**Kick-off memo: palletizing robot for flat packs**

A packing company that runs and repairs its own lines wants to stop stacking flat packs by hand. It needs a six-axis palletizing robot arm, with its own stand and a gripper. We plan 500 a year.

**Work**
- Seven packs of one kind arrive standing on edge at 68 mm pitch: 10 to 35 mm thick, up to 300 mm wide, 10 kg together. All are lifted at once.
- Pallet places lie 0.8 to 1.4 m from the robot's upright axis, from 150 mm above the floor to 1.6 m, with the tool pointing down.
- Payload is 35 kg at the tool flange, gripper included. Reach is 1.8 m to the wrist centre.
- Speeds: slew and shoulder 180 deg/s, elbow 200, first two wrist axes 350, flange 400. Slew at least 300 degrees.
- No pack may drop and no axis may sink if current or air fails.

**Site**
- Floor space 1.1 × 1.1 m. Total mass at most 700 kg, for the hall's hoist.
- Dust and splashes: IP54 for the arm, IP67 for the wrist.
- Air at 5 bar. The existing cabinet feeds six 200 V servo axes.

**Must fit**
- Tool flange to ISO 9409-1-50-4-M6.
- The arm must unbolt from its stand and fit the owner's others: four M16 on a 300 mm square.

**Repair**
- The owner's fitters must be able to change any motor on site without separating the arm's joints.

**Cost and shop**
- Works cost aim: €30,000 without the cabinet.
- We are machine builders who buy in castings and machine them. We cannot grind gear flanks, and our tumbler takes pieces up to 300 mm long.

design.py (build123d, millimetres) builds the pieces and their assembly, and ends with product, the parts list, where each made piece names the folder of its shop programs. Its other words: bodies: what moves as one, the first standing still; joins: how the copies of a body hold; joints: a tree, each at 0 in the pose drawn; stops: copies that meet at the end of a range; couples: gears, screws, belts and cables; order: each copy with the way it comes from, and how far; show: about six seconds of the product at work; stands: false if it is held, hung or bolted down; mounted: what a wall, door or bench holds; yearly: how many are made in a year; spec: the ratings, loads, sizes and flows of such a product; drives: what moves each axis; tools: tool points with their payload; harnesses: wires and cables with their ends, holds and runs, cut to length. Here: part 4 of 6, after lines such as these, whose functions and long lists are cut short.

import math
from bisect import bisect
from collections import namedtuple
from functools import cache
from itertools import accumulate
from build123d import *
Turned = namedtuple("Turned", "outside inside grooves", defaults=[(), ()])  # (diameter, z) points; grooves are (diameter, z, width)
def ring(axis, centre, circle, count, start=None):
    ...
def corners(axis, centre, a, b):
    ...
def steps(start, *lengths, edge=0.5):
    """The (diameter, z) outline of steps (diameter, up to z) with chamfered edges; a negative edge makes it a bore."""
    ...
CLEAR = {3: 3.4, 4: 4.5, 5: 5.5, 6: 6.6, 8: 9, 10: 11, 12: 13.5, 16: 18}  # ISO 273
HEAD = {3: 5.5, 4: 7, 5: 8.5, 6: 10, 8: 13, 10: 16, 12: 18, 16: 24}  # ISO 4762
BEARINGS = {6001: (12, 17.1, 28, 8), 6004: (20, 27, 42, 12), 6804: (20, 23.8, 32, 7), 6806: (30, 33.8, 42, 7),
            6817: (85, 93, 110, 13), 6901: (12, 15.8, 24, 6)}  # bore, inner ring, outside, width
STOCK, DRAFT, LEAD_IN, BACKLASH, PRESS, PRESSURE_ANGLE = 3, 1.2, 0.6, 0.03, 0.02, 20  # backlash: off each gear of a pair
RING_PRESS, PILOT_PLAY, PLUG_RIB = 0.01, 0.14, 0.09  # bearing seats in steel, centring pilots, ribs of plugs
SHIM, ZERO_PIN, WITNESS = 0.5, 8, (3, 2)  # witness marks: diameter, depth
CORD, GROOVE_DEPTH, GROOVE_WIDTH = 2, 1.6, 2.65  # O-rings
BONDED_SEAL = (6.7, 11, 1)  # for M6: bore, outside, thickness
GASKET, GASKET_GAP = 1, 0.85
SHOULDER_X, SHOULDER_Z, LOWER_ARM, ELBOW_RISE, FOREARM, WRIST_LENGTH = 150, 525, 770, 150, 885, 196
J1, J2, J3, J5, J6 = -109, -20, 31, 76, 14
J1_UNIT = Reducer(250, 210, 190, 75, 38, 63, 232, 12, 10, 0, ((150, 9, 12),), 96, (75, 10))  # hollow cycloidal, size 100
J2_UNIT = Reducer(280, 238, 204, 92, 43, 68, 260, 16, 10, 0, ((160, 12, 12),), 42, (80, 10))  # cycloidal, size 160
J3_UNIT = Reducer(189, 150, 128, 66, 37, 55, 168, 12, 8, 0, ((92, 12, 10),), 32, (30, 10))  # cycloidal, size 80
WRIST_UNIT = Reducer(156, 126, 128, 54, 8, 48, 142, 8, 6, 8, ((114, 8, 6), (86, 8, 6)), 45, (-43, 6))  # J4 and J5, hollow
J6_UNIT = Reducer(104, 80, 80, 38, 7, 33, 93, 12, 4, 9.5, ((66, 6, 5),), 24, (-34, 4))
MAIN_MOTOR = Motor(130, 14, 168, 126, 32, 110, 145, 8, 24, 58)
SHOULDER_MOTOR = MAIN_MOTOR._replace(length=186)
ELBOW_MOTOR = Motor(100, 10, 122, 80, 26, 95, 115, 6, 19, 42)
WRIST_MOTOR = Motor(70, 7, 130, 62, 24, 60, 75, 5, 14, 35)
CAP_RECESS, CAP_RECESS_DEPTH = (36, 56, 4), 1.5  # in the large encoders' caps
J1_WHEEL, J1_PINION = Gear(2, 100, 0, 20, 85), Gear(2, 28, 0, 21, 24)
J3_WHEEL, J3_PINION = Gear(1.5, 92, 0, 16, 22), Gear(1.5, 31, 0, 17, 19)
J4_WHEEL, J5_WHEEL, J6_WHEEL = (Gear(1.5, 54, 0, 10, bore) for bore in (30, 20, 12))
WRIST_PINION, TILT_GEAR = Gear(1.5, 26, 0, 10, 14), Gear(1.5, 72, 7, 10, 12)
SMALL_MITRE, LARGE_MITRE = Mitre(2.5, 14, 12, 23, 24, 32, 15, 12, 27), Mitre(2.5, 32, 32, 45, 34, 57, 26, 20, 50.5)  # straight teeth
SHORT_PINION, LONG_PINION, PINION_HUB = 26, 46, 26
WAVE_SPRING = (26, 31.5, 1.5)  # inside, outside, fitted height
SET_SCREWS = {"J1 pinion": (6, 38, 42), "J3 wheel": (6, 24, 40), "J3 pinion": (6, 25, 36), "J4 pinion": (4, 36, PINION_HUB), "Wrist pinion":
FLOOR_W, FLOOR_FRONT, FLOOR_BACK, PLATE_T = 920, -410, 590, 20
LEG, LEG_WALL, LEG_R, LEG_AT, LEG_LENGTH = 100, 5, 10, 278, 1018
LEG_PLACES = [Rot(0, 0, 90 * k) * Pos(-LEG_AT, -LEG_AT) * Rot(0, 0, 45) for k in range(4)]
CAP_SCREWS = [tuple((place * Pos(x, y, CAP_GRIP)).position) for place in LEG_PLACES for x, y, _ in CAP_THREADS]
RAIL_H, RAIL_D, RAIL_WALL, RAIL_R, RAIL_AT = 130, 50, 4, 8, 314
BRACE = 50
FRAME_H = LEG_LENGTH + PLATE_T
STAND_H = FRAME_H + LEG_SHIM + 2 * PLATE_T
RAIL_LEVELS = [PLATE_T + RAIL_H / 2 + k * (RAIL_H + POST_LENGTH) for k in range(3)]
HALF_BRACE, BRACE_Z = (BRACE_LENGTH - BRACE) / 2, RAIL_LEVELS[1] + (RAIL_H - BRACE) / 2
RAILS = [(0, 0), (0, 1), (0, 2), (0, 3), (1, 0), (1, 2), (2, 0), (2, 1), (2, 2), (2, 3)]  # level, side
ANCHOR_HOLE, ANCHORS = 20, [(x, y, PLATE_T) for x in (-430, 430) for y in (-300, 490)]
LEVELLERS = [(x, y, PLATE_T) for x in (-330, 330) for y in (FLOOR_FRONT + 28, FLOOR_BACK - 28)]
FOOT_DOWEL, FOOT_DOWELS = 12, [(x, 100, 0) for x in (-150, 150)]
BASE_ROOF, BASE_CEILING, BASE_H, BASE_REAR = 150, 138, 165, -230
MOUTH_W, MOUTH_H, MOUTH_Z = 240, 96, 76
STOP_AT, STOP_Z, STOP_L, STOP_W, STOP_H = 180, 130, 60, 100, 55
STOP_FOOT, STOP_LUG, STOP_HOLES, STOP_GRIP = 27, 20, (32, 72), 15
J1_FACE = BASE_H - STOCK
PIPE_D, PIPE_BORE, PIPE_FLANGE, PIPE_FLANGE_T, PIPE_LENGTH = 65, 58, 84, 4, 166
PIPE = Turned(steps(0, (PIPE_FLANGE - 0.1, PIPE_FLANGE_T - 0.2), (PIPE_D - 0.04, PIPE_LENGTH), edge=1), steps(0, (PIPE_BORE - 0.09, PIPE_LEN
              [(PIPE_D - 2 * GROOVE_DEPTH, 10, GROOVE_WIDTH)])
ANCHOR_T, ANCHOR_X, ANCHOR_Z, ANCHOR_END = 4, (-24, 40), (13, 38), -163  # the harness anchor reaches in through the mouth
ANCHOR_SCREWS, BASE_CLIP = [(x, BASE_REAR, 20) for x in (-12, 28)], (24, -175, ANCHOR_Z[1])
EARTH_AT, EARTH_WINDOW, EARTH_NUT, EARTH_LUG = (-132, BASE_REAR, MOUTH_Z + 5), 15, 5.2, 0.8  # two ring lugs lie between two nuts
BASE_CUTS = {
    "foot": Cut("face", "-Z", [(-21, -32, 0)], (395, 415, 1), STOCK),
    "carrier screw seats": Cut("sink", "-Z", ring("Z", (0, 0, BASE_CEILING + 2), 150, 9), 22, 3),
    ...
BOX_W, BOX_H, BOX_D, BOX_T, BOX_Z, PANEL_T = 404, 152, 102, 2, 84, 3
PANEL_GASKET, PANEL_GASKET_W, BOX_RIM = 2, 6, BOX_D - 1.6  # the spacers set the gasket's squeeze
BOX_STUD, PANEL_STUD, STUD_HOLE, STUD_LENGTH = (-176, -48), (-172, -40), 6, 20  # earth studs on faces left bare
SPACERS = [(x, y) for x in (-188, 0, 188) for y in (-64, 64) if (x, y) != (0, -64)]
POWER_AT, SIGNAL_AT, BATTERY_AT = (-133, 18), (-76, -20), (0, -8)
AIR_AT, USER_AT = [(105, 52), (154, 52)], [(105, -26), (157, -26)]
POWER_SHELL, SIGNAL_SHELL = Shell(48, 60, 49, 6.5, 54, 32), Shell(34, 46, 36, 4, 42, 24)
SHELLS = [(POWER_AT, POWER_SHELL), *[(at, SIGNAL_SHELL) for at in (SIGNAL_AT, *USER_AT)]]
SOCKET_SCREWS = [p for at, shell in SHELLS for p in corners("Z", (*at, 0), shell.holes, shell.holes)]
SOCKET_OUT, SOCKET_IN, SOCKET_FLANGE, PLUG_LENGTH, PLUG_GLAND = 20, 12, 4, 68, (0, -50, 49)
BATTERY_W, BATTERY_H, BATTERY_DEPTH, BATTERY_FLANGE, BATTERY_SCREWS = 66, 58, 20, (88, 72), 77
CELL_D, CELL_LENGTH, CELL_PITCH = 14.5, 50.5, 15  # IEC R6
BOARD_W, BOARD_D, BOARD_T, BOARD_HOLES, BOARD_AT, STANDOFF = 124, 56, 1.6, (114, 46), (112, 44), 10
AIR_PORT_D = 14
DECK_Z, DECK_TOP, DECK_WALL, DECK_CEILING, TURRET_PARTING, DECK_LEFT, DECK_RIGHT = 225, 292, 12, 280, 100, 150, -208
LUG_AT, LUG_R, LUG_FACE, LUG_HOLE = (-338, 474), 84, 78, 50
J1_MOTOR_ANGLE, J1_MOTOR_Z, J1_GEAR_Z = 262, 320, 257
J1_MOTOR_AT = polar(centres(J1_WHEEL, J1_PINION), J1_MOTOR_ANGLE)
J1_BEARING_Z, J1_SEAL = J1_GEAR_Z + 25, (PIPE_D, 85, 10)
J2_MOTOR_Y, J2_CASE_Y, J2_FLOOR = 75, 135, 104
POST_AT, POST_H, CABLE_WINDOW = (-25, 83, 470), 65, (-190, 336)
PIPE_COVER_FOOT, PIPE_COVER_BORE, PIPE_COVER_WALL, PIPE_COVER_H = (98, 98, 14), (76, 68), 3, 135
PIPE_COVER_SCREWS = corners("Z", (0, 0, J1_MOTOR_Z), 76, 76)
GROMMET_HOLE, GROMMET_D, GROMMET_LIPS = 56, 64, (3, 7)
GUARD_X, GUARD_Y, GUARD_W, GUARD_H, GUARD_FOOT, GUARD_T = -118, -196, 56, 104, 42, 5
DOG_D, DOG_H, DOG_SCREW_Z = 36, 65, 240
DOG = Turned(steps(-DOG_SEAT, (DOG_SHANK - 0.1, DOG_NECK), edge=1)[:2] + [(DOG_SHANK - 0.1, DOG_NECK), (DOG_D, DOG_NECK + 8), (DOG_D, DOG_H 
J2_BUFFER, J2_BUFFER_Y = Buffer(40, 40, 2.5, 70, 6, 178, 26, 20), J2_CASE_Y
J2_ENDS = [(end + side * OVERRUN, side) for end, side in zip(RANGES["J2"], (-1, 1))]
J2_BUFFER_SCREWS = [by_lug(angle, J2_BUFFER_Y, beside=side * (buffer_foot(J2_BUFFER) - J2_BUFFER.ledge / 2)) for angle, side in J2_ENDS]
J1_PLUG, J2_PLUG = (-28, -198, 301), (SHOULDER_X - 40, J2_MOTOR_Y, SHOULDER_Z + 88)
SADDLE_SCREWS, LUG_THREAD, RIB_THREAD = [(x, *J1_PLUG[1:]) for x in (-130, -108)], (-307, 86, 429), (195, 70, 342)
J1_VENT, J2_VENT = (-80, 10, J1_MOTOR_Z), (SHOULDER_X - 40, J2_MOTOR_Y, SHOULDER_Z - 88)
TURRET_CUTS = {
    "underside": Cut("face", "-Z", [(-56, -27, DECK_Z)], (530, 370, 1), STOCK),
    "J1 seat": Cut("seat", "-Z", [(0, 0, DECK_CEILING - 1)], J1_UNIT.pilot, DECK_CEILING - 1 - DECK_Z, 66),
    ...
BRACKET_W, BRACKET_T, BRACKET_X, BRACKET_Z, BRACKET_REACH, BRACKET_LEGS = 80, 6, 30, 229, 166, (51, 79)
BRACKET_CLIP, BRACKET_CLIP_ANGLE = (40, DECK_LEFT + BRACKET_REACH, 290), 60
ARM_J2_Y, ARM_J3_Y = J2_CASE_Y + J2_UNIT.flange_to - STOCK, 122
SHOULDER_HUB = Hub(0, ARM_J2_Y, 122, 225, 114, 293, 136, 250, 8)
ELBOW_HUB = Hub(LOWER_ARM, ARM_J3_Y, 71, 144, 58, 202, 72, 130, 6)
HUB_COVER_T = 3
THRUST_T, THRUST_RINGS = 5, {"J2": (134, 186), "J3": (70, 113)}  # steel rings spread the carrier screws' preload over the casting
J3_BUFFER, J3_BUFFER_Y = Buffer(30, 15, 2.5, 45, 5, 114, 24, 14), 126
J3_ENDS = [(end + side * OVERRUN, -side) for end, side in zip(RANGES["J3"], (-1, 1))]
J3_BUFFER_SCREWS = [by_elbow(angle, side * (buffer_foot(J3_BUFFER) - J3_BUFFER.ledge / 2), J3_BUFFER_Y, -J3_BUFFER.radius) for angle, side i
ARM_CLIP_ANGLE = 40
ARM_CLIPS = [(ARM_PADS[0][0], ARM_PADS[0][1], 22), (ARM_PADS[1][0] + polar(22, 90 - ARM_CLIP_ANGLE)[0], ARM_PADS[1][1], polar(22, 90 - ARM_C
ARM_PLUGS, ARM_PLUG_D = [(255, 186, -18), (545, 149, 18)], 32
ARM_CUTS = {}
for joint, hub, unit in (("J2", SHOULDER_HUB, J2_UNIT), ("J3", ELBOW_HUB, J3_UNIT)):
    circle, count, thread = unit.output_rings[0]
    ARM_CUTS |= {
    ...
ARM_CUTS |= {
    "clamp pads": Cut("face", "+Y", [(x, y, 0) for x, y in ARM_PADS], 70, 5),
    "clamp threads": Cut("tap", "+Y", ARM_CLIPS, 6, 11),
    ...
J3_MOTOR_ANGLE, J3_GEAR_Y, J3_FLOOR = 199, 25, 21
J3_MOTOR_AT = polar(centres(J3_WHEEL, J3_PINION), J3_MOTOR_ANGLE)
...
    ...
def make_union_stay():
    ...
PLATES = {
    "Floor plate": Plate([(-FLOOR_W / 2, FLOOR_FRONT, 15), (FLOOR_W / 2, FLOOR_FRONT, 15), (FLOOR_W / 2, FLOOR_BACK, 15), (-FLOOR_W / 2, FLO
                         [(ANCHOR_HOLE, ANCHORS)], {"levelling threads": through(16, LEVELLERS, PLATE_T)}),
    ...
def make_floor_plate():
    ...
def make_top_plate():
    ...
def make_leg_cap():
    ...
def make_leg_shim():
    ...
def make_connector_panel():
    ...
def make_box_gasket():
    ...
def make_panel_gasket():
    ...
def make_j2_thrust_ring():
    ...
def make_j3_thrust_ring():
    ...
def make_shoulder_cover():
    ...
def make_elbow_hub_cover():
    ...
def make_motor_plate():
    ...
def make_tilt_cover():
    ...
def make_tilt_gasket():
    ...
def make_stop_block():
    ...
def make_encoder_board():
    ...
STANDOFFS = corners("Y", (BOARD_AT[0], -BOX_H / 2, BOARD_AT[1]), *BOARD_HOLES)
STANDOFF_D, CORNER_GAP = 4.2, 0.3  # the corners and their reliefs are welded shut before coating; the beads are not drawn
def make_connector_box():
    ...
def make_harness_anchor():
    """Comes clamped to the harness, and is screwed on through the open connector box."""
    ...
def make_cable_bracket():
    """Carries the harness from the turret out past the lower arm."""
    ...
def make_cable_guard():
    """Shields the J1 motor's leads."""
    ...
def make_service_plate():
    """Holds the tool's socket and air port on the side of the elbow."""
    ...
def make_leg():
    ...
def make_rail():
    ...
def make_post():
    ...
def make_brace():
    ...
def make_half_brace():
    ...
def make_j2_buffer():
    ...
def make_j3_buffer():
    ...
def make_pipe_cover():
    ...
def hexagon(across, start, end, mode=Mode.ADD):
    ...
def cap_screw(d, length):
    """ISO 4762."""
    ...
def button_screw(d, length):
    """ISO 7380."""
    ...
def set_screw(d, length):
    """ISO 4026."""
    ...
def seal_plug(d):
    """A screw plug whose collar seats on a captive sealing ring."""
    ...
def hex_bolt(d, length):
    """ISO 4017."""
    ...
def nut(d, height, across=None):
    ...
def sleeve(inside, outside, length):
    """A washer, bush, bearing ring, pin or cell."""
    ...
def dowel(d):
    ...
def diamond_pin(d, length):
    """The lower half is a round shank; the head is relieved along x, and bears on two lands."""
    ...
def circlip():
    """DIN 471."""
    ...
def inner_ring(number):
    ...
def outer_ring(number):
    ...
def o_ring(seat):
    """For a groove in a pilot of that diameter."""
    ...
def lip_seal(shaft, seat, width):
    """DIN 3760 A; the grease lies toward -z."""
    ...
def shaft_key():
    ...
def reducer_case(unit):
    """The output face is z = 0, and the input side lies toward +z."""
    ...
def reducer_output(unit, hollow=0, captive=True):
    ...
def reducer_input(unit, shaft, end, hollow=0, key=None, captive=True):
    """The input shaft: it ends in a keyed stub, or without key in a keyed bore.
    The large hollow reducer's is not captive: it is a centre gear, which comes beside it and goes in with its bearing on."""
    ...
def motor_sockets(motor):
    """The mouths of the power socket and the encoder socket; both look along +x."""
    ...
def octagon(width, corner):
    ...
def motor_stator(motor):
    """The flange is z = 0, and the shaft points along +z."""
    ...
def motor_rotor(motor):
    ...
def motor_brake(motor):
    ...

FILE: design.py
@cache
def motor_encoder(motor):
    """The absolute encoder under its cap."""
    end = -motor.length - motor.cap
    with BuildPart() as cap:
        extrude(outline([(x, y, motor.cap_d / 5) for x, y, _ in octagon(motor.cap_d, 0.29 * motor.cap_d)], Plane.XY.offset(end + 5)), motor.cap - 5, dir=(0, 0, 1))
        fillet(cap.edges().group_by(Axis.Z)[0], 4)
        spin([(0, end), (0.34 * motor.cap_d, end), (0.38 * motor.cap_d, end + 6), (0, end + 6)])
        x, _, z = motor_sockets(motor)[1]
        rod((18, 12 if motor.cap < 30 else 18, 3), 0, x, "X", (0, 0, z))
        bore(0.6 * motor.cap_d, end + 10, -motor.length)
        for spot in ring("Z", (0, 0, end + 5), 0.85 * motor.cap_d, 4) if motor.cap_d > 100 else ():
            bore(8, -1, 4, "Z", spot)
            rod(5.5, 1, 4, "Z", spot)
        if motor.cap_d > 100:
            bore(CAP_RECESS, end, end + CAP_RECESS_DEPTH)
    return cap.part


@cache
def cable_clamp(d):
    """DIN 3016, rubber lined: the screw stands at the origin, and the bundle runs along x beside it."""
    centre = (0, d / 2 + CLIP_REACH, d / 2 + 2 * CLIP_T)
    with BuildPart() as clamp:
        rod(d + 3 * CLIP_T, -CLIP_W / 2, CLIP_W / 2, "X", centre)
        rod((CLIP_W, centre[1] + 8, 2), 0, 2 * CLIP_T, "Z", (0, centre[1] / 2 - 3, 0))
        bore(d, -CLIP_W, CLIP_W, "X", centre)
        bore(CLEAR[6], 0, 2 * CLIP_T)
    return clamp.part


def grommet():
    """The cover's top is z = 0."""
    (under, over), wall, r = GROMMET_LIPS, PIPE_COVER_WALL, BASE_BUNDLE / 2
    with BuildPart() as piece:
        spin([(r, -wall - under), (GROMMET_HOLE / 2, -wall - under), (GROMMET_D / 2, -wall), (GROMMET_HOLE / 2, -wall), (GROMMET_HOLE / 2, 0), (GROMMET_D / 2, 0),
              (GROMMET_D / 2, 2), (r + 3, over), (r, over)])
    return piece.part

@cache
def blanking_plug(d, length, rim=0):
    with BuildPart() as plug:
        rod(d - 0.6, -length, 0)
        for z in (-2, -6, -10):
            spin([(d / 2 - 1, z - 3.2), (d / 2 + PLUG_RIB, z - 2), (d / 2 + PLUG_RIB, z), (d / 2 - 1, z)])
        if rim:
            spin([(0, 0), (rim / 2, 0), (rim / 2 - 2, 4), (7, 5), (6, 3), (0, 3)])
        bore(d - 4, -length, -2)
    return plug.part


@cache
def round_socket(shell):
    """Part of the harness: it comes through the panel from behind, and its flange is tapped. The panel's face is z = 0."""
    with BuildPart() as socket:
        rod((shell.flange, shell.flange, 4), -PANEL_T - SOCKET_FLANGE, -PANEL_T)
        rod(shell.d, -SOCKET_IN, SOCKET_OUT)
        holes(3, -SOCKET_IN, 0, "Z", corners("Z", (0, 0, 0), shell.holes, shell.holes))
    return socket.part


def blank_socket(shell):
    """An empty shell under its cap, on the panel's face."""
    with BuildPart() as socket:
        rod((shell.flange, shell.flange, 4), 0, 3)
        rod(shell.d, -SOCKET_IN, SOCKET_OUT)
        turn(Turned(steps(9, (shell.nut, SOCKET_OUT + 4), edge=2)))
        holes(CLEAR[3], 0, 3, "Z", corners("Z", (0, 0, 0), shell.holes, shell.holes))
    return socket.part


@cache
def round_plug(shell):
    with BuildPart() as plug:
        turn(Turned(steps(8, (shell.nut, 28), (shell.d, PLUG_LENGTH), edge=1.5)))
        rod(shell.gland, PLUG_GLAND[1], 0, "Y", (0, 0, PLUG_GLAND[2]))
        rod(shell.gland + 6, 4, 18, "Y", PLUG_GLAND)
        bore(shell.d, 8, SOCKET_OUT)
    return plug.part


@cache
def bulkhead():
    """A push-in union that a nut holds in a panel; the panel's face is z = 0."""
    with BuildPart() as fitting:
        rod(AIR_PORT_D, -13, 14)
        hexagon(19, 0, 5)
        bore(4, -13, 14)
        bore(6, 2, 14)
    return fitting.part


def tool_socket():
    """Part of the harness: it comes through the service plate from behind, and its nut is outside. The plate's face is z = 0."""
    with BuildPart() as socket:
        rod(AIR_PORT_D, -13, 14)
        hexagon(19, -SERVICE_T - 4, -SERVICE_T)
        bore(8, 6, 14)
    return socket.part


def battery_holder():
    with BuildPart() as holder:
        rod((*BATTERY_FLANGE, 4), 0, 3)
        rod((BATTERY_W, BATTERY_H, 2), 3 - BATTERY_DEPTH, 0)
        bore((4 * CELL_PITCH, CELL_LENGTH, 0.5), 3 - CELL_PITCH, 3)
        for side in (-1, 1):
            bore(CLEAR[3], 0, 3, "Z", (side * BATTERY_SCREWS / 2, 0, 0))
    return holder.part


def battery_lid():
    with BuildPart() as lid:
        rod((*BATTERY_FLANGE, 4), 3, 9)
        chamfer(lid.edges().group_by(Axis.Z)[-1], 1.5)
        for side in (-1, 1):
            bore(CLEAR[3], 3, 9, "Z", (side * BATTERY_SCREWS / 2, 0, 0))
    return lid.part


def union_rotor():
    with BuildPart() as rotor:
        turn(Turned(steps(-UNION_H, (UNION_D, UNION_RING[0]), (76, UNION_RING[1]), (FLANGE_D, 0))))
        holes(CLEAR[6], -UNION_H, 0, "Z", ring("Z", (0, 0, 0), TOOL_CIRCLE, 4))
        holes(HEAD[6] + 1, -UNION_H, -UNION_GRIP, "Z", ring("Z", (0, 0, 0), TOOL_CIRCLE, 4))
        holes(6, 0, 15, "Z", UNION_THREADS)
        rod(TOOL_RECESS - 0.04, 0, 4)
        for start in (-UNION_H, -7):
            bore(6, start, start + 7, "Z", (TOOL_CIRCLE / 2, 0, 0))
    return rotor.part


def union_stator():
    with BuildPart() as stator:
        rod(UNION_D, UNION_RING[0] + 0.1, UNION_RING[1] - 0.1)
        rod((20, 50, 10), *UNION_LUG, "Z", (0, STAY_Y - 15, 0))
        bore(76.1, -UNION_H, 0)
        bore(CLEAR[6], *UNION_LUG, "Z", (0, STAY_Y, 0))
    return stator.part


CYLINDER_PORTS = (-16, 16 - CYLINDER_LENGTH)


def cylinder_barrel():
    """The front face is z = 0, the rod points along +z, and the ports look along +x."""
    with BuildPart() as cylinder:
        rod((CYLINDER - 4, CYLINDER - 4, 12), -CYLINDER_LENGTH, 0)
        for start in (-CYLINDER_LENGTH, -30):
            rod((CYLINDER, CYLINDER, 6), start, start + 30)
        rod(CYLINDER_NOSE - 0.1, 0, 28)
        bore(PORT_THREAD, CYLINDER / 2 - PORT_DEPTH - 1, CYLINDER, "X", (0, 0, CYLINDER_PORTS[0]))
        rod(14, 0, CYLINDER / 2 + 18, "X", (0, 0, CYLINDER_PORTS[1]))
        rod(9, 0, PILOT_REACH, "Z", (PILOT_X, 0, CYLINDER_PORTS[1]))
        bore(CYLINDER_BORE, PISTON[0], PISTON[1] + STROKE)
        bore(ROD_D + 0.1, -90, 28)
        holes(8, -16, 0, "Z", corners("Z", (0, 0, 0), CYLINDER_HOLES, CYLINDER_HOLES))
    return cylinder.part


def piston_rod():
    with BuildPart() as piston:
        rod(CYLINDER_BORE - 0.1, *PISTON)
        rod(ROD_D, PISTON[1], ROD_SHOULDER)
        rod(16, ROD_SHOULDER, ROD_SHOULDER + ROD_THREAD)
    return piston.part


def check_valve():
    """Screwed into the cylinder's closing port; it lets the air out only while the opening line feeds its pilot."""
    port = (0, 0, CYLINDER_PORTS[0])
    with BuildPart() as valve:
        rod(PORT_THREAD, CYLINDER / 2 - PORT_DEPTH, CHECK_TOP, "X", port)
        rod(20, CYLINDER / 2, CHECK_TOP - 10, "X", port)
        rod(9, -PILOT_REACH, 0, "Z", (PILOT_X, 0, CYLINDER_PORTS[0]))
    return valve.part


VALVE_PORTS = (-40, -66, -92)


def solenoid_valve():
    """Lies along -y on z = 0; its ports look along +x."""
    with BuildPart() as valve:
        rod((VALVE_W, VALVE_W, 9), -VALVE_LENGTH, 0, "Y", (0, 0, VALVE_W / 2))
        for y in VALVE_PORTS:
            rod(13, 0, VALVE_W / 2 + 14, "X", (0, y, VALVE_W / 2))
        holes(6, 0, 4, "Y", corners("Y", (0, -VALVE_LENGTH, VALVE_W / 2), 40, 40))
        holes(6, 0, 12, "Z", [(x - VALVE_X, y - VALVE_Y, 0) for x, y in VALVE_SCREWS])
    return valve.part


def cylinder_switch():
    with BuildPart() as switch:
        rod((6, 26, 1), CYLINDER / 2 - 2, CYLINDER / 2 + 4, "X", (0, 14, sum(PISTON) / 2))
    return switch.part


# ---------------------------------------------------------------- where the drives stand
def on(frame, way, origin=(0, 0, 0), turned_by=0):
    """A place in a link's frame, with z along way."""
    return frame * facing(way, origin).location * Rot(0, 0, turned_by)


def at_each(frame, way, spots, lift=0):
    return [on(frame, way, spot) * Pos(0, 0, lift) for spot in spots]


def in_holes(frame, cut, lift=0):
    return at_each(frame, cut.way, cut.spots, lift)


def second_pin(frame, way, spots, lift):
    """The second of two pins' places, with x toward the first."""
    first, second = at_each(frame, way, spots, lift)
    line = (second.inverse() * first).position
    return second * Rot(0, 0, math.degrees(math.atan2(line.Y, line.X)))


def level(spots, z):
    return [(p[0], p[1], z) for p in spots]


def point(frame, *p):
    return [round(v, 3) for v in (frame * Pos(*p)).position]


def toward(frame, *p):
    return [round(v, 6) for v in ((frame * Pos(*p)).position - frame.position).normalized()]


def meshing(place, teeth, mate, mate_teeth):
    """How far a gear at place must turn about its axis to mesh with its mate: spur gears side by side, or mitres about one apex."""
    def phase(a, b):
        line = (a.inverse() * b * Pos(0, 0, 1)).position
        return math.degrees(math.atan2(line.Y, line.X))

    sense = -1 if Vector(toward(place, 0, 0, 1)).dot(Vector(toward(mate, 0, 0, 1))) < -0.5 else 1
    angle = phase(place, mate) + (180 + sense * phase(mate, place) * mate_teeth) / teeth
    return (angle + 180 / teeth) % (360 / teeth) - 180 / teeth


def meshed(place, gear, mate, mate_gear):
    return place * Rot(0, 0, meshing(place, gear.teeth, mate, mate_gear.teeth))


def keyed(place, gear_place):
    """The place, turned about its axis until its key lies in that gear's keyway."""
    line = (place.inverse() * gear_place * Pos(1, 0, 0)).position
    return place * Rot(0, 0, math.degrees(math.atan2(line.Y, line.X)))


def case_screws(place, unit):
    return at_each(place, "-Z", ring("Z", (0, 0, unit.flange_from + unit.sunk), unit.circle, unit.count))


def output_screws(place, unit, grip, which=0):
    return at_each(place, "-Z", ring("Z", (0, 0, -grip), *unit.output_rings[which][:2]))


def output_dowel(place, unit):
    return place * Pos(unit.dowel[0], 0, -unit.dowel[1])


def motor_screws(place, motor):
    return at_each(place, "-Z", ring("Z", (0, 0, -motor.flange), motor.circle, 4))


def pilot_seal(place, face=0):
    return place * Pos(0, 0, face + 1.2 + GROOVE_WIDTH / 2)


def grub(place, z, shaft, length):
    return on(place, "-X", (-shaft / 2 - length, 0, z))


def key_at(place, shaft, z):
    return place * Pos(shaft / 2, 0, z)


J1_BOX = TURRET * Pos(0, 0, J1_FACE)
J1_CARRIER = BASE * Pos(0, 0, J1_FACE)
J2_BOX, J2_CARRIER = on(TURRET, "-Y", (SHOULDER_X, ARM_J2_Y + STOCK, SHOULDER_Z)), on(ARM, "-Y", (0, ARM_J2_Y + STOCK, 0))
J3_BOX, J3_CARRIER = on(ELBOW, "-Y", (0, ARM_J3_Y + STOCK, 0)), on(ARM, "-Y", (LOWER_ARM, ARM_J3_Y + STOCK, 0))
J4_BOX = on(WRIST, "-X", (J4_FACE, 0, 0))
J5_BOX, J5_CARRIER = on(WRIST, "-Y", (0, J5_FACE, 0)), on(TILT, "-Y", (0, J5_FACE, 0))
J6_BOX, J6_CARRIER = on(TILT, "-X", (J6_FACE, 0, 0)), HAND * Pos(0, 0, FLANGE_T)
J1_DRIVE = on(TURRET, "-Z", (*J1_MOTOR_AT, J1_MOTOR_Z), 180)
J2_DRIVE = on(TURRET, "+Y", (SHOULDER_X, J2_MOTOR_Y, SHOULDER_Z), 90)
J3_DRIVE = on(ELBOW, "+Y", (J3_MOTOR_AT[0], 0, J3_MOTOR_AT[1]), -90)
WRIST_DRIVES = [on(ELBOW, "+X", (-MOTOR_PLATE_T, y, z), angle) for (y, z), angle in zip(WRIST_MOTORS_AT, (-90, 180, 180))]
SHAFT_LINE = on(TUBE, "+X")
J1_WHEEL_AT = TURRET * Pos(0, 0, J1_GEAR_Z)
J1_PINION_AT = meshed(TURRET * Pos(*J1_MOTOR_AT, J1_GEAR_Z), J1_PINION, J1_WHEEL_AT, J1_WHEEL)
J3_WHEEL_AT = on(ELBOW, "+Y", (0, J3_GEAR_Y, 0))
J3_PINION_AT = meshed(on(ELBOW, "-Y", (J3_MOTOR_AT[0], J3_GEAR_Y + J3_PINION.width, J3_MOTOR_AT[1])), J3_PINION, J3_WHEEL_AT, J3_WHEEL)
WRIST_PINIONS_AT = [meshed(on(ELBOW, way, (J6_WHEEL_X + x, y, z)), WRIST_PINION, SHAFT_LINE, J4_WHEEL)
                    for (y, z), way, x in zip(WRIST_MOTORS_AT, ("-X", "-X", "+X"), (LONG_PINION, SHORT_PINION, 0))]
SHAFT_MITRE = on(WRIST, "-X")
J5_MITRE = meshed(on(WRIST, "+Y"), LARGE_MITRE, SHAFT_MITRE, LARGE_MITRE)
CROSS_LINE = meshed(on(WRIST, "+Y"), SMALL_MITRE, SHAFT_MITRE, SMALL_MITRE)
LAY_LINE = meshed(on(TILT, "+Y", (LAY_X, 0, 0), 180), TILT_GEAR, CROSS_LINE, TILT_GEAR)
J6_MITRE = meshed(on(TILT, "+X", (LAY_X, 0, 0)), SMALL_MITRE, LAY_LINE, SMALL_MITRE)
TILT_LINES = (CROSS_LINE, LAY_LINE)
COVER_AT = on(WRIST, "-Y", (0, BARREL_NEAR, 0))
SIDE_COVER_AT = on(TILT, "+Y", (LAY_X / 2, SIDE_RIM + GASKET_GAP, 0))
J2_BUFFERS = [on(TURRET, "+Y", spot, angle + 90 + 90 * side) for spot, (angle, side) in zip(J2_BUFFER_SCREWS, J2_ENDS)]
J3_BUFFERS = [on(ARM, "-Y", spot, 90 * side - angle) for spot, (angle, side) in zip(J3_BUFFER_SCREWS, J3_ENDS)]
UNION_AT = HAND * Rot(0, 0, -J6)
CYLINDER_AT = on(HAND, "-X", (CHEEK_X[0] + GRIP_T / 2 + CYLINDER_SPACER, 0, CYLINDER_Z), 180)
COUPLING = CYLINDER_AT * Pos(0, 0, ROD_SHOULDER + ROD_WASHER)
VALVE_AT = HAND * Pos(VALVE_X, VALVE_Y, VALVE_PLATE_T - UNION_H)
BASE_CLAMPS = [on(BASE, "+Z", BASE_CLIP, 90), on(TURRET, "-Y", POST_AT, -90) * Pos(0, 0, POST_H)]
ARM_CLAMPS = [on(TURRET, "+Y", BRACKET_CLIP, 180 - BRACKET_CLIP_ANGLE), on(ARM, "+Y", ARM_CLIPS[0]), on(ARM, "+Y", ARM_CLIPS[1], ARM_CLIP_ANGLE),
              on(ELBOW, "-Y", ELBOW_CLIP, 180)]
HOOD_CLAMP = on(ELBOW, "-Y", HOOD_CLIP, HOOD_CLIP_ANGLE)
CONDUIT_CLAMPS = [on(ELBOW, "-Y", CONDUIT_CLIP, CONDUIT_CLIP_ANGLE), on(WRIST, "-Y", WRIST_CLIP, WRIST_CLIP_ANGLE), on(TILT, "+Y", TILT_CLIP)]
COIL_CLAMP = on(HAND, "-Z", (*COIL_CLIP, -UNION_H), 90)
SERVICE_PORTS = [on(ELBOW, "-Y", (x, -SERVICE_OUT, z)) for x, z in (TOOL_AIR_AT, TOOL_SOCKET_AT)]
AIR_PORTS = [PANEL * Pos(*at) for at in AIR_AT]
PANEL_SOCKETS = [PANEL * Pos(*at) for at, _ in SHELLS]
EARTH_POINTS = [on(BASE, "-Y", EARTH_AT), BOX * Pos(*BOX_STUD, BOX_T), on(BOX, "-Z", (*PANEL_STUD, BOX_D))]
SWITCHES_AT = [CYLINDER_AT * Pos(0, 0, z) for z in (SWITCH_TRIP - SWITCH_REACH, STROKE - SWITCH_TRIP + SWITCH_REACH)]


def copies(shape, places):
    return [place * shape for place in places]


if __name__ == "__main__":
    assembly = Compound(children=[
        Pos(0, 0, 0) * make_floor_plate(),  # Floor plate-1
        *copies(make_leg(), [place * Pos(0, 0, PLATE_T + LEG_LENGTH / 2) * Rot(0, 90, 0) for place in LEG_PLACES]),  # Leg
        *copies(make_leg_cap(), [place * Pos(0, 0, PLATE_T + LEG_LENGTH) for place in LEG_PLACES]),  # Leg cap
        *copies(make_leg_shim(), [place * Pos(0, 0, PLATE_T + FRAME_H) for place in LEG_PLACES]),  # Leg shim
        *copies(make_rail(), [Rot(0, 0, 90 * side) * Pos(0, -RAIL_AT, RAIL_LEVELS[k]) for k, side in RAILS]),  # Rail
        *copies(make_post(), [Pos(0, s * RAIL_AT, (RAIL_LEVELS[k] + RAIL_LEVELS[k + 1]) / 2) * Rot(0, 90, 0) for k in (0, 1) for s in (-1, 1)]),  # Post
        Pos(0, 0, BRACE_Z) * Rot(0, 0, 45) * make_brace(),  # Brace-1
        *copies(make_half_brace(), [Rot(0, 0, angle) * Pos((BRACE + HALF_BRACE) / 2, 0, BRACE_Z) for angle in (-45, 135)]),  # Half brace
        Pos(0, 0, STAND_H - PLATE_T) * make_top_plate(),  # Top plate-1
        *copies(cap_screw(12, 30), [Pos(x, y, STAND_H - PLATE_T + z) for x, y, z in CAP_SCREWS]),  # Top plate screw
        *copies(sleeve(0, 16, 48), [Pos(x, y, 0) for x, y, _ in ANCHORS]),  # Anchor stud
        *copies(sleeve(17, 30, 3), [Pos(*p) for p in ANCHORS]),  # Anchor washer
        *copies(nut(16, 14.8), [Pos(x, y, z + 3) for x, y, z in ANCHORS]),  # Anchor nut
        *copies(hex_bolt(16, 60), [Pos(x, y, 60) for x, y, _ in LEVELLERS]),  # Levelling screw
        *copies(nut(16, 14.8), [Pos(*p) for p in LEVELLERS]),  # Levelling nut
        BASE * make_base(),  # Base-1
        *copies(cap_screw(16, 40), in_holes(BASE, BASE_CUTS["foot holes"])),  # Foot bolt
        *copies(dowel(FOOT_DOWEL), at_each(BASE, "+Z", FOOT_DOWELS[:1], -FOOT_DOWEL)),  # Foot dowel
        second_pin(BASE, "+Z", FOOT_DOWELS, -FOOT_DOWEL) * diamond_pin(FOOT_DOWEL, 2 * FOOT_DOWEL),  # Foot diamond pin-1
        BASE * Pos(-STOP_AT, 0, STOP_Z) * make_stop_block(),  # Stop block-1
        *copies(cap_screw(12, 35), in_holes(BASE, BASE_CUTS["stop threads"], STOP_GRIP)),  # Stop block screw
        J1_CARRIER * Pos(0, 0, -PIPE_FLANGE_T) * make_cable_pipe(),  # Cable pipe-1
        J1_CARRIER * Pos(0, 0, -PIPE_FLANGE_T) * make_pipe_liner(),  # Pipe liner-1
        J1_CARRIER * Pos(0, 0, PIPE.grooves[0][1] - PIPE_FLANGE_T + GROOVE_WIDTH / 2) * o_ring(PIPE_D),  # Pipe O-ring-1
        on(BASE, "-Y", (0, BASE_REAR + (GASKET - GASKET_GAP) / 2, MOUTH_Z)) * make_box_gasket(),  # Box gasket-1
        BOX * make_connector_box(),  # Connector box-1
        *copies(cap_screw(6, 12), in_holes(BASE, BASE_CUTS["box threads"], GASKET_GAP + BOX_T)),  # Box screw
        on(BASE, "-Y", EARTH_AT) * Pos(0, 0, 15) * set_screw(6, 25),  # Earth stud-1
        *copies(sleeve(0, STUD_HOLE, STUD_LENGTH), [at * Pos(0, 0, -t) for at, t in zip(EARTH_POINTS[1:], (BOX_T, PANEL_T))]),  # Bonding stud
        *copies(nut(6, EARTH_NUT), [at * Pos(0, 0, k * (EARTH_NUT + 2 * EARTH_LUG)) for at in EARTH_POINTS for k in (0, 1)]),  # Earth nut
        BASE * make_harness_anchor(),  # Harness anchor-1
        *copies(cap_screw(6, 16), in_holes(BASE, BASE_CUTS["anchor threads"], GASKET_GAP + BOX_T + ANCHOR_T)),  # Harness anchor screw
        BOX * Pos(0, 0, BOX_D - PANEL_GASKET) * make_panel_gasket(),  # Panel gasket-1
        *copies(nut(5, BOX_D - BOX_T, 10), [BOX * Pos(x, y, BOX_T) for x, y in SPACERS]),  # Panel spacer
        *copies(cap_screw(5, 12), at_each(BOX, "-Z", level(SPACERS, 0))),  # Spacer screw
        *copies(sleeve(3, STANDOFF_D, STANDOFF), at_each(BOX, "+Y", STANDOFFS)),  # Board standoff
        BOARD * make_encoder_board(),  # Encoder board-1
        *copies(cap_screw(3, 8), at_each(BOARD, "+Z", corners("Z", (0, 0, BOARD_T), *BOARD_HOLES))),  # Board screw
        BOX * Pos(0, 0, BOX_D) * make_connector_panel(),  # Connector panel-1
        *copies(button_screw(5, 12), at_each(PANEL, "+Z", level(SPACERS, 0))),  # Panel screw
        *copies(round_socket(POWER_SHELL), PANEL_SOCKETS[:1]),  # Power socket
        *copies(round_socket(SIGNAL_SHELL), PANEL_SOCKETS[1:2]),  # Signal socket
        *copies(blank_socket(SIGNAL_SHELL), PANEL_SOCKETS[2:]),  # User socket
        *copies(cap_screw(3, 8), at_each(PANEL, "+Z", SOCKET_SCREWS[:8])),  # Harness socket screw
        *copies(cap_screw(3, 6), at_each(PANEL, "+Z", SOCKET_SCREWS[8:], 3)),  # Socket screw
        PANEL_SOCKETS[0] * round_plug(POWER_SHELL),  # Power plug-1
        PANEL_SOCKETS[1] * round_plug(SIGNAL_SHELL),  # Cable plug-1
        *copies(bulkhead(), AIR_PORTS + SERVICE_PORTS[:1]),  # Air port
        *copies(turned(Turned(steps(2, (6, 14), (9, 20)))), AIR_PORTS[1:]),  # Air plug
        *copies(tool_socket(), SERVICE_PORTS[1:]),  # Tool socket
        *copies(nut(AIR_PORT_D, 4, 19), [at * Pos(0, 0, z) for at, z in zip(AIR_PORTS + SERVICE_PORTS, (-4 - PANEL_T, -4 - PANEL_T, -4 - SERVICE_T, 0))]),  # Port nut
        PANEL * Pos(*BATTERY_AT) * battery_holder(),  # Battery holder-1
        *copies(sleeve(0, CELL_D, CELL_LENGTH), at_each(PANEL * Pos(*BATTERY_AT), "+Y",
                [((k - 1.5) * CELL_PITCH, -CELL_LENGTH / 2, 3 - CELL_PITCH + CELL_D / 2) for k in range(4)])),  # Cell
        PANEL * Pos(*BATTERY_AT) * battery_lid(),  # Battery lid-1
        *copies(button_screw(3, 12), in_holes(PANEL, PLATES["Connector panel"].cuts["battery threads"], 9 - PANEL_T)),  # Battery screw
        J1_CARRIER * reducer_output(J1_UNIT, PIPE_D, captive=False),  # J1 reducer carrier-1
        *copies(cap_screw(12, 40), output_screws(J1_CARRIER, J1_UNIT, J1_FACE - BASE_CEILING - 2)),  # J1 carrier screw
        *copies(diamond_pin(J1_UNIT.dowel[1], 2 * J1_UNIT.dowel[1]), map(output_dowel, (J1_CARRIER, J2_CARRIER, J3_CARRIER), (J1_UNIT, J2_UNIT, J3_UNIT))),  # Carrier diamond pin
        J1_BOX * reducer_case(J1_UNIT),  # J1 reducer case-1
        J1_BOX * reducer_input(J1_UNIT, J1_WHEEL.bore, J1_BEARING_Z + 13 - J1_FACE, PIPE_D + 5, (J1_GEAR_Z + 2 - J1_FACE, J1_GEAR_Z + 23 - J1_FACE),
                               captive=False),  # J1 reducer input-1
        pilot_seal(J1_BOX, J1_UNIT.flange_to) * o_ring(J1_UNIT.pilot),  # J1 O-ring-1
        *copies(cap_screw(10, 45), case_screws(J1_BOX, J1_UNIT)),  # J1 case screw
        J1_WHEEL_AT * make_j1_wheel(),  # J1 wheel-1
        TURRET * Pos(0, 0, J1_BEARING_Z) * inner_ring(6817),  # Bearing 6817 inner-1
        TURRET * Pos(0, 0, J1_BEARING_Z) * outer_ring(6817),  # Bearing 6817 outer-1
        TURRET * make_turret(),  # Turret-1
        TURRET * Pos(0, 0, J1_MOTOR_Z - J1_SEAL[2]) * lip_seal(*J1_SEAL),  # J1 lip seal-1
        TURRET * Pos(0, 0, J1_MOTOR_Z) * make_pipe_cover(),  # Pipe cover-1
        *copies(button_screw(5, 12), at_each(TURRET, "+Z", PIPE_COVER_SCREWS, PIPE_COVER_WALL)),  # Pipe cover screw
        TURRET * Pos(0, 0, J1_MOTOR_Z + PIPE_COVER_H) * grommet(),  # Pipe grommet-1
        on(TURRET, "-Z", (0, -STOP_AT, DECK_Z)) * make_stop_dog(),  # Stop dog-1
        on(TURRET, "-Y", (0, -STOP_AT - DOG.outside[1][0] / 2 - 12, DOG_SCREW_Z)) * set_screw(8, 12),  # Stop dog screw-1
        TURRET * make_cable_guard(),  # Cable guard-1
        *copies(cap_screw(6, 16), in_holes(TURRET, TURRET_CUTS["guard threads"], GUARD_T)),  # Guard screw
        *copies(cap_screw(8, 10), at_each(TURRET, "-Y", SADDLE_SCREWS)),  # Saddle screw
        on(TURRET, "-Y", (LUG_AT[0], LUG_FACE, LUG_AT[1])) * blanking_plug(LUG_HOLE, 14, 60),  # Lifting eye cap-1
        J1_DRIVE * motor_stator(MAIN_MOTOR),  # Main motor stator-1
        keyed(J1_DRIVE, J1_PINION_AT) * motor_rotor(MAIN_MOTOR),  # Main motor rotor-1
        J1_DRIVE * motor_brake(MAIN_MOTOR),  # Main motor brake-1
        J1_DRIVE * motor_encoder(MAIN_MOTOR),  # Main motor encoder-1
        pilot_seal(J1_DRIVE) * o_ring(MAIN_MOTOR.pilot),  # Main motor O-ring-1
        J2_DRIVE * motor_stator(SHOULDER_MOTOR),  # Shoulder motor stator-1
        J2_DRIVE * motor_rotor(SHOULDER_MOTOR),  # Shoulder motor rotor-1
        J2_DRIVE * motor_brake(SHOULDER_MOTOR),  # Shoulder motor brake-1
        J2_DRIVE * motor_encoder(SHOULDER_MOTOR),  # Shoulder motor encoder-1
        pilot_seal(J2_DRIVE) * o_ring(SHOULDER_MOTOR.pilot),  # Shoulder motor O-ring-1
        *copies(cap_screw(8, 30), motor_screws(J1_DRIVE, MAIN_MOTOR) + motor_screws(J2_DRIVE, MAIN_MOTOR)),  # Main motor screw
        J1_PINION_AT * make_j1_pinion(),  # J1 pinion-1
        J2_BOX * reducer_case(J2_UNIT),  # J2 reducer case-1
        J2_CARRIER * reducer_output(J2_UNIT),  # J2 reducer carrier-1
        keyed(J2_BOX, J2_DRIVE) * reducer_input(J2_UNIT, MAIN_MOTOR.shaft, J2_UNIT.length + 16),  # J2 reducer input-1
        pilot_seal(J2_BOX, J2_UNIT.flange_to) * o_ring(J2_UNIT.pilot),  # J2 O-ring-1
        *copies(cap_screw(10, 45), case_screws(J2_BOX, J2_UNIT)),  # J2 case screw
        *copies(make_j2_buffer(), J2_BUFFERS),  # J2 buffer
        *copies(cap_screw(J2_BUFFER.screw, 16), [at * Pos(0, 0, J2_BUFFER.wall) for at in J2_BUFFERS]),  # J2 buffer screw
        TURRET * make_cable_bracket(),  # Cable bracket-1
        *copies(cap_screw(8, 16), in_holes(TURRET, TURRET_CUTS["bracket threads"], BRACKET_T)),  # Bracket screw
        ARM * make_lower_arm(),  # Lower arm-1
        on(ARM, "+Y", (0, SHOULDER_HUB.floor, 0)) * make_j2_thrust_ring(),  # J2 thrust ring-1
        *copies(cap_screw(12, 45), output_screws(J2_CARRIER, J2_UNIT, SHOULDER_HUB.floor + THRUST_T - ARM_J2_Y - STOCK)),  # J2 carrier screw
        on(ARM, "+Y", (0, SHOULDER_HUB.rim, 0)) * make_shoulder_cover(),  # Shoulder cover-1

        on(ARM, "+Y", (LOWER_ARM, ELBOW_HUB.rim, 0)) * make_elbow_hub_cover(),  # Elbow hub cover-1
        *copies(cap_screw(5, 12), in_holes(ARM, ARM_CUTS["J2 cover threads"], HUB_COVER_T) + in_holes(ARM, ARM_CUTS["J3 cover threads"], HUB_COVER_T)),  # Hub cover screw
        *copies(blanking_plug(ARM_PLUG_D, 14), at_each(ARM, "-Y", ARM_PLUGS, 2)),  # Arm plug
        *copies(make_j3_buffer(), J3_BUFFERS),  # J3 buffer
        *copies(cap_screw(J3_BUFFER.screw, 12), [at * Pos(0, 0, J3_BUFFER.wall) for at in J3_BUFFERS]),  # J3 buffer screw
        J3_CARRIER * reducer_output(J3_UNIT),  # J3 reducer carrier-1
        on(ARM, "+Y", (LOWER_ARM, ELBOW_HUB.floor, 0)) * make_j3_thrust_ring(),  # J3 thrust ring-1
        *copies(cap_screw(10, 40), output_screws(J3_CARRIER, J3_UNIT, ELBOW_HUB.floor + THRUST_T - ARM_J3_Y - STOCK)),  # J3 carrier screw
        J3_BOX * reducer_case(J3_UNIT),  # J3 reducer case-1
        J3_BOX * reducer_input(J3_UNIT, J3_WHEEL.bore, ARM_J3_Y + STOCK - J3_GEAR_Y, 0, (J3_UNIT.length + 4, J3_UNIT.length + 30)),  # J3 reducer input-1
        pilot_seal(J3_BOX, J3_UNIT.flange_to) * o_ring(J3_UNIT.pilot),  # J3 O-ring-1
        *copies(cap_screw(8, 35), case_screws(J3_BOX, J3_UNIT)),  # J3 case screw
        J3_WHEEL_AT * make_j3_wheel(),  # J3 wheel-1
        ELBOW * make_elbow_housing(),  # Elbow housing-1
        J3_DRIVE * motor_stator(ELBOW_MOTOR),  # Elbow motor stator-1
        keyed(J3_DRIVE, J3_PINION_AT) * motor_rotor(ELBOW_MOTOR),  # Elbow motor rotor-1
        J3_DRIVE * motor_brake(ELBOW_MOTOR),  # Elbow motor brake-1
        J3_DRIVE * motor_encoder(ELBOW_MOTOR),  # Elbow motor encoder-1
        pilot_seal(J3_DRIVE) * o_ring(ELBOW_MOTOR.pilot),  # Elbow motor O-ring-1
        *copies(cap_screw(6, 20), motor_screws(J3_DRIVE, ELBOW_MOTOR)),  # Elbow motor screw
        J3_PINION_AT * make_j3_pinion(),  # J3 pinion-1
        *copies(set_screw(6, 8), [grub(at, SET_SCREWS[name][1], gear.bore, 8) for at, name, gear in ((J1_PINION_AT, "J1 pinion", J1_PINION),
                (J3_WHEEL_AT, "J3 wheel", J3_WHEEL), (J3_PINION_AT, "J3 pinion", J3_PINION))]),  # Gear set screw
        *copies(seal_plug(10), [*at_each(TURRET, "-Y", [J1_PLUG, J2_PLUG, J2_VENT]), on(TURRET, "+Z", J1_VENT), *at_each(ELBOW, "-Y", J3_PLUGS),
                on(ELBOW, "-Y", CASE_PLUG), on(ELBOW, "-X", (-MOTOR_PLATE_T, *PLATE_PLUG)), COVER_AT * Pos(*COVER_PLUG, COVER_T - 2),
                on(TUBE, "-Z", J4_INLET), on(TUBE, "+Z", J4_OUTLET)]),  # Grease plug
        *copies(seal_plug(6), [COVER_AT * Pos(0, 0, COVER_T), *at_each(TILT, "-Y", TILT_PLUGS), *at_each(SIDE_COVER_AT, "+Z", level(SIDE_PLUGS, SIDE_COVER_T))]),  # Vent plug
        SHAFT_LINE * Pos(0, 0, J4_WHEEL_X + 20) * inner_ring(6806),  # Bearing 6806 inner-1
        SHAFT_LINE * Pos(0, 0, J4_WHEEL_X + 20) * outer_ring(6806),  # Bearing 6806 outer-1
        SHAFT_LINE * Pos(0, 0, ELBOW_SEAL_X) * lip_seal(*ELBOW_SEAL),  # Elbow lip seal-1
        SHAFT_LINE * make_j4_shaft(),  # J4 shaft-1
        SHAFT_LINE * Pos(0, 0, SHAFTS["J4 shaft"][3] - SHAFT_SEAL[2]) * lip_seal(*SHAFT_SEAL),  # Shaft lip seal-1
        SHAFT_LINE * Pos(0, 0, J4_WHEEL_X) * make_j4_wheel(),  # J4 wheel-1
        SHAFT_LINE * Pos(0, 0, J4_WHEEL_X) * inner_ring(6804),  # Bearing 6804 inner-1
        SHAFT_LINE * Pos(0, 0, J4_WHEEL_X) * outer_ring(6804),  # Bearing 6804 outer-1
        SHAFT_LINE * Pos(0, 0, J4_WHEEL_X + BEARINGS[6804][3]) * sleeve(*WAVE_SPRING),  # Wave spring-1
        SHAFT_LINE * make_j5_shaft(),  # J5 shaft-1
        SHAFT_LINE * Pos(0, 0, J5_WHEEL_X) * make_j5_wheel(),  # J5 wheel-1
        SHAFT_LINE * make_j6_shaft(),  # J6 shaft-1
        *copies(sleeve(*STEADY), [SHAFT_LINE * Pos(0, 0, z) for z in STEADY_AT]),  # Guide ring
        SHAFT_LINE * Pos(0, 0, CIRCLIP_X) * circlip(),  # Circlip-1
        SHAFT_LINE * Pos(0, 0, J6_WHEEL_X) * make_j6_wheel(),  # J6 wheel-1
        *copies(inner_ring(6901), [SHAFT_LINE * Pos(0, 0, J5_WHEEL_X)] + [at * Pos(0, 0, SMALL_MITRE.end) for at in (SHAFT_MITRE, *TILT_LINES)]),  # Bearing 6901 inner
        *copies(outer_ring(6901), [SHAFT_LINE * Pos(0, 0, J5_WHEEL_X)] + [at * Pos(0, 0, SMALL_MITRE.end) for at in (SHAFT_MITRE, *TILT_LINES)]),  # Bearing 6901 outer
        *copies(shaft_key(), [key_at(SHAFT_LINE, d, shaft_keys(name)[0]) for name, (d, *_) in SHAFTS.items()]),  # Wheel key
        *copies(shaft_key(), [key_at(SHAFT_LINE, d, shaft_keys(name)[1]) for name, (d, *_) in SHAFTS.items()]),  # Front key
        on(ELBOW, "+X", (-MOTOR_PLATE_T, 0, 0)) * make_motor_plate(),  # Motor plate-1
        *copies(sleeve(0, 6, 16), in_holes(ELBOW, ELBOW_CUTS["plate dowels"], -8)[:1]),  # Plate dowel
        second_pin(ELBOW, "-X", ELBOW_CUTS["plate dowels"].spots, -8) * diamond_pin(6, 16),  # Plate diamond pin-1
        *copies(cap_screw(6, 20), in_holes(ELBOW, ELBOW_CUTS["plate threads"], MOTOR_PLATE_T)),  # Motor plate screw
        *copies(motor_stator(WRIST_MOTOR), WRIST_DRIVES),  # Wrist motor stator
        *copies(motor_rotor(WRIST_MOTOR), [keyed(*pair) for pair in zip(WRIST_DRIVES, WRIST_PINIONS_AT)]),  # Wrist motor rotor
        *copies(motor_brake(WRIST_MOTOR), WRIST_DRIVES),  # Wrist motor brake
        *copies(motor_encoder(WRIST_MOTOR), WRIST_DRIVES),  # Wrist motor encoder
        *copies(o_ring(WRIST_MOTOR.pilot), [pilot_seal(drive) for drive in WRIST_DRIVES]),  # Wrist motor O-ring
        *copies(cap_screw(5, 16), [seat for drive in WRIST_DRIVES for seat in motor_screws(drive, WRIST_MOTOR)]),  # Wrist motor screw
        *copies(make_j4_pinion(), WRIST_PINIONS_AT[:1]),  # J4 pinion
        *copies(make_wrist_pinion(), WRIST_PINIONS_AT[1:]),  # Wrist pinion
        *copies(set_screw(4, 6), [grub(at, SET_SCREWS[name][1], WRIST_PINION.bore, 6) for at, name in zip(WRIST_PINIONS_AT, ("J4 pinion", "Wrist pinion",
                "Wrist pinion"))]),  # Pinion set screw
        ELBOW * make_hood(),  # Hood-1
        *copies(cap_screw(6, 30), in_holes(ELBOW, ELBOW_CUTS["hood screw seats"])[:3]),  # Hood screw
        *copies(cap_screw(6, 20), in_holes(ELBOW, ELBOW_CUTS["hood screw seats"])[3:]),  # Chin screw
        ELBOW * make_service_plate(),  # Service plate-1
        *copies(cap_screw(6, 12), at_each(ELBOW, "-Y", SERVICE_SCREWS, SERVICE_T)),  # Service plate screw
        TUBE * make_forearm(),  # Forearm-1
        *copies(cap_screw(8, 25), in_holes(ELBOW, ELBOW_CUTS["forearm threads"], FOREARM_FLANGE)),  # Forearm screw
        *copies(cap_screw(8, 10), in_holes(TUBE, FOREARM_CUTS["equipment threads"])),  # Equipment screw
        *copies(reducer_case(WRIST_UNIT), [J4_BOX, J5_BOX]),  # Wrist reducer case
        *copies(reducer_output(WRIST_UNIT, 24), [J4_BOX, J5_CARRIER]),  # Wrist reducer output
        J4_BOX * reducer_input(WRIST_UNIT, 30, FOREARM + J4_FACE - J4_WALL_X - J4_WALL_T - J4_INPUT_GAP, 23),  # J4 reducer input-1
        on(TUBE, "+X", (J4_WALL_X, 0, 0)) * make_seal_carrier(),  # Seal carrier-1
        on(TUBE, "-X", (J4_WALL_X + J4_WALL_T, 0, 0)) * lip_seal(*J4_SEAL),  # J4 lip seal-1
        *copies(dowel(WRIST_UNIT.dowel[1]), [output_dowel(at, WRIST_UNIT) for at in (J4_BOX, J5_CARRIER)]),  # Wrist dowel
        keyed(J5_BOX, J5_MITRE) * reducer_input(WRIST_UNIT, LARGE_MITRE.bore, J5_FACE - LARGE_MITRE.front - 7, 15, (J5_FACE - LARGE_MITRE.end + SHIM + 2,
            J5_FACE - LARGE_MITRE.end + 14)),  # J5 reducer input-1
        *copies(o_ring(WRIST_UNIT.pilot), [pilot_seal(J4_BOX, WRIST_UNIT.flange_to), pilot_seal(J5_BOX, WRIST_UNIT.flange_to),
                COVER_AT * Pos(0, 0, COVER.grooves[0][1] + GROOVE_WIDTH / 2)]),  # Wrist O-ring
        *copies(cap_screw(6, 45), case_screws(J4_BOX, WRIST_UNIT)),  # J4 case screw
        WRIST * make_wrist_housing(),  # Wrist housing-1
        J4_BOX * Pos(0, 0, -GROOVE_DEPTH / 2) * o_ring(J4_FACE_SEAL),  # J4 face O-ring-1
        *copies(cap_screw(6, 25), output_screws(J4_BOX, WRIST_UNIT, COLLAR_GRIP)),  # J4 output screw
        on(WRIST, "+X", (J4_FACE, 0, 0)) * make_bearing_sleeve(),  # Bearing sleeve-1
        on(WRIST, "-X", (J4_FACE + WRIST_SEAL[2], 0, 0)) * lip_seal(*WRIST_SEAL),  # Wrist lip seal-1
        SHAFT_MITRE * Pos(0, 0, LARGE_MITRE.end) * inner_ring(6004),  # Bearing 6004 inner-1
        SHAFT_MITRE * Pos(0, 0, LARGE_MITRE.end) * outer_ring(6004),  # Bearing 6004 outer-1
        *copies(make_large_mitre(), [SHAFT_MITRE, J5_MITRE]),  # Large mitre
        *copies(set_screw(4, 6), [grub(at, LARGE_MITRE.screw_at, LARGE_MITRE.bore, 6) for at in (SHAFT_MITRE, J5_MITRE)]),  # Large mitre screw
        *copies(make_small_mitre(), [SHAFT_MITRE, *TILT_LINES, J6_MITRE]),  # Small mitre
        *copies(set_screw(4, 6), [grub(at, SMALL_MITRE.screw_at, SMALL_MITRE.bore, 6) for at in (SHAFT_MITRE, *TILT_LINES, J6_MITRE)]),  # Small mitre screw
        SHAFT_MITRE * Pos(0, 0, LARGE_MITRE.end - SHIM) * sleeve(LARGE_MITRE.bore + 0.1, LARGE_MITRE.collar, SHIM),  # Large shim-1
        *copies(sleeve(SMALL_MITRE.bore + 0.1, SMALL_MITRE.collar, SHIM), [at * Pos(0, 0, SMALL_MITRE.end - SHIM) for at in (SHAFT_MITRE, *TILT_LINES)]),  # Small shim
        *copies(cap_screw(6, 45), case_screws(J5_BOX, WRIST_UNIT)),  # J5 case screw
        COVER_AT * make_wrist_cover(),  # Wrist cover-1
        *copies(cap_screw(5, 12), in_holes(WRIST, WRIST_CUTS["cover threads"], COVER_GRIP)),  # Wrist cover screw
        TILT * make_tilt_body(),  # Tilt body-1
        J5_CARRIER * Pos(0, 0, -GROOVE_DEPTH / 2) * o_ring(J5_FACE_SEAL),  # J5 face O-ring-1
        *copies(sleeve(*BONDED_SEAL), output_screws(J5_CARRIER, WRIST_UNIT, J5_SCREW_SEAT - J5_FACE, 1)),  # J5 bonded seal
        *copies(cap_screw(6, 20), output_screws(J5_CARRIER, WRIST_UNIT, SIDE_FLOOR - J5_FACE, 1)),  # J5 output screw
        *copies(make_cross_shaft(), TILT_LINES),  # Cross shaft
        *copies(shaft_key(), [key_at(line, 12, z) for line in TILT_LINES for z in CROSS_KEYS]),  # Cross key
        *copies(inner_ring(6001), [line * Pos(0, 0, SIDE_FLOOR - 8) for line in TILT_LINES]),  # Bearing 6001 inner
        *copies(outer_ring(6001), [line * Pos(0, 0, SIDE_FLOOR - 8) for line in TILT_LINES]),  # Bearing 6001 outer
        *copies(sleeve(4.3, 12, 1), in_holes(TILT, TILT_CUTS["keeper threads"])),  # Keeper washer
        *copies(button_screw(4, 6), in_holes(TILT, TILT_CUTS["keeper threads"], 1)),  # Keeper screw
        *copies(make_tilt_gear(), [line * Pos(0, 0, SIDE_FLOOR) for line in TILT_LINES]),  # Tilt gear
        *copies(sleeve(5.3, 15, 1.2), [line * Pos(0, 0, SIDE_FLOOR + 12) for line in TILT_LINES]),  # Gear washer
        *copies(button_screw(5, 12), [line * Pos(0, 0, SIDE_FLOOR + 13.2) for line in TILT_LINES]),  # Gear screw
        on(TILT, "+Y", (LAY_X / 2, SIDE_RIM - (GASKET - GASKET_GAP) / 2, 0)) * make_tilt_gasket(),  # Tilt gasket-1
        SIDE_COVER_AT * make_tilt_cover(),  # Tilt cover-1
        *copies(cap_screw(4, 14), in_holes(TILT, TILT_CUTS["cover threads"], GASKET_GAP + SIDE_COVER_T)),  # Tilt cover screw
        J6_BOX * reducer_case(J6_UNIT),  # J6 reducer case-1
        J6_CARRIER * reducer_output(J6_UNIT),  # J6 reducer output-1
        keyed(J6_BOX, J6_MITRE) * reducer_input(J6_UNIT, SMALL_MITRE.bore, J6_FACE - LAY_X - SMALL_MITRE.front, 0, (J6_UNIT.length + SHIM + 3, J6_UNIT.length + 15)),  # J6 reducer input-1
        pilot_seal(J6_BOX, J6_UNIT.flange_to) * o_ring(J6_UNIT.pilot),  # J6 O-ring-1
        *copies(cap_screw(4, 25), case_screws(J6_BOX, J6_UNIT)),  # J6 case screw
        HAND * make_tool_flange(),  # Tool flange-1
        *copies(cap_screw(5, 12), output_screws(J6_CARRIER, J6_UNIT, FLANGE_GRIP)),  # Flange screw
        output_dowel(J6_CARRIER, J6_UNIT) * dowel(J6_UNIT.dowel[1]),  # Flange dowel-1
        on(HAND, "-Z", (TOOL_CIRCLE / 2, 0, 6)) * diamond_pin(6, 12),  # Tool diamond pin-1
        HAND * Pos(TOOL_CIRCLE / 2, 0, -UNION_H - 6) * dowel(6),  # Tool dowel-1
        HAND * union_rotor(),  # Union rotor-1
        UNION_AT * union_stator(),  # Union stator-1
        on(TILT, "+X", (J6_CASE_X, STAY_Y, 0)) * make_union_stay(),  # Union stay-1
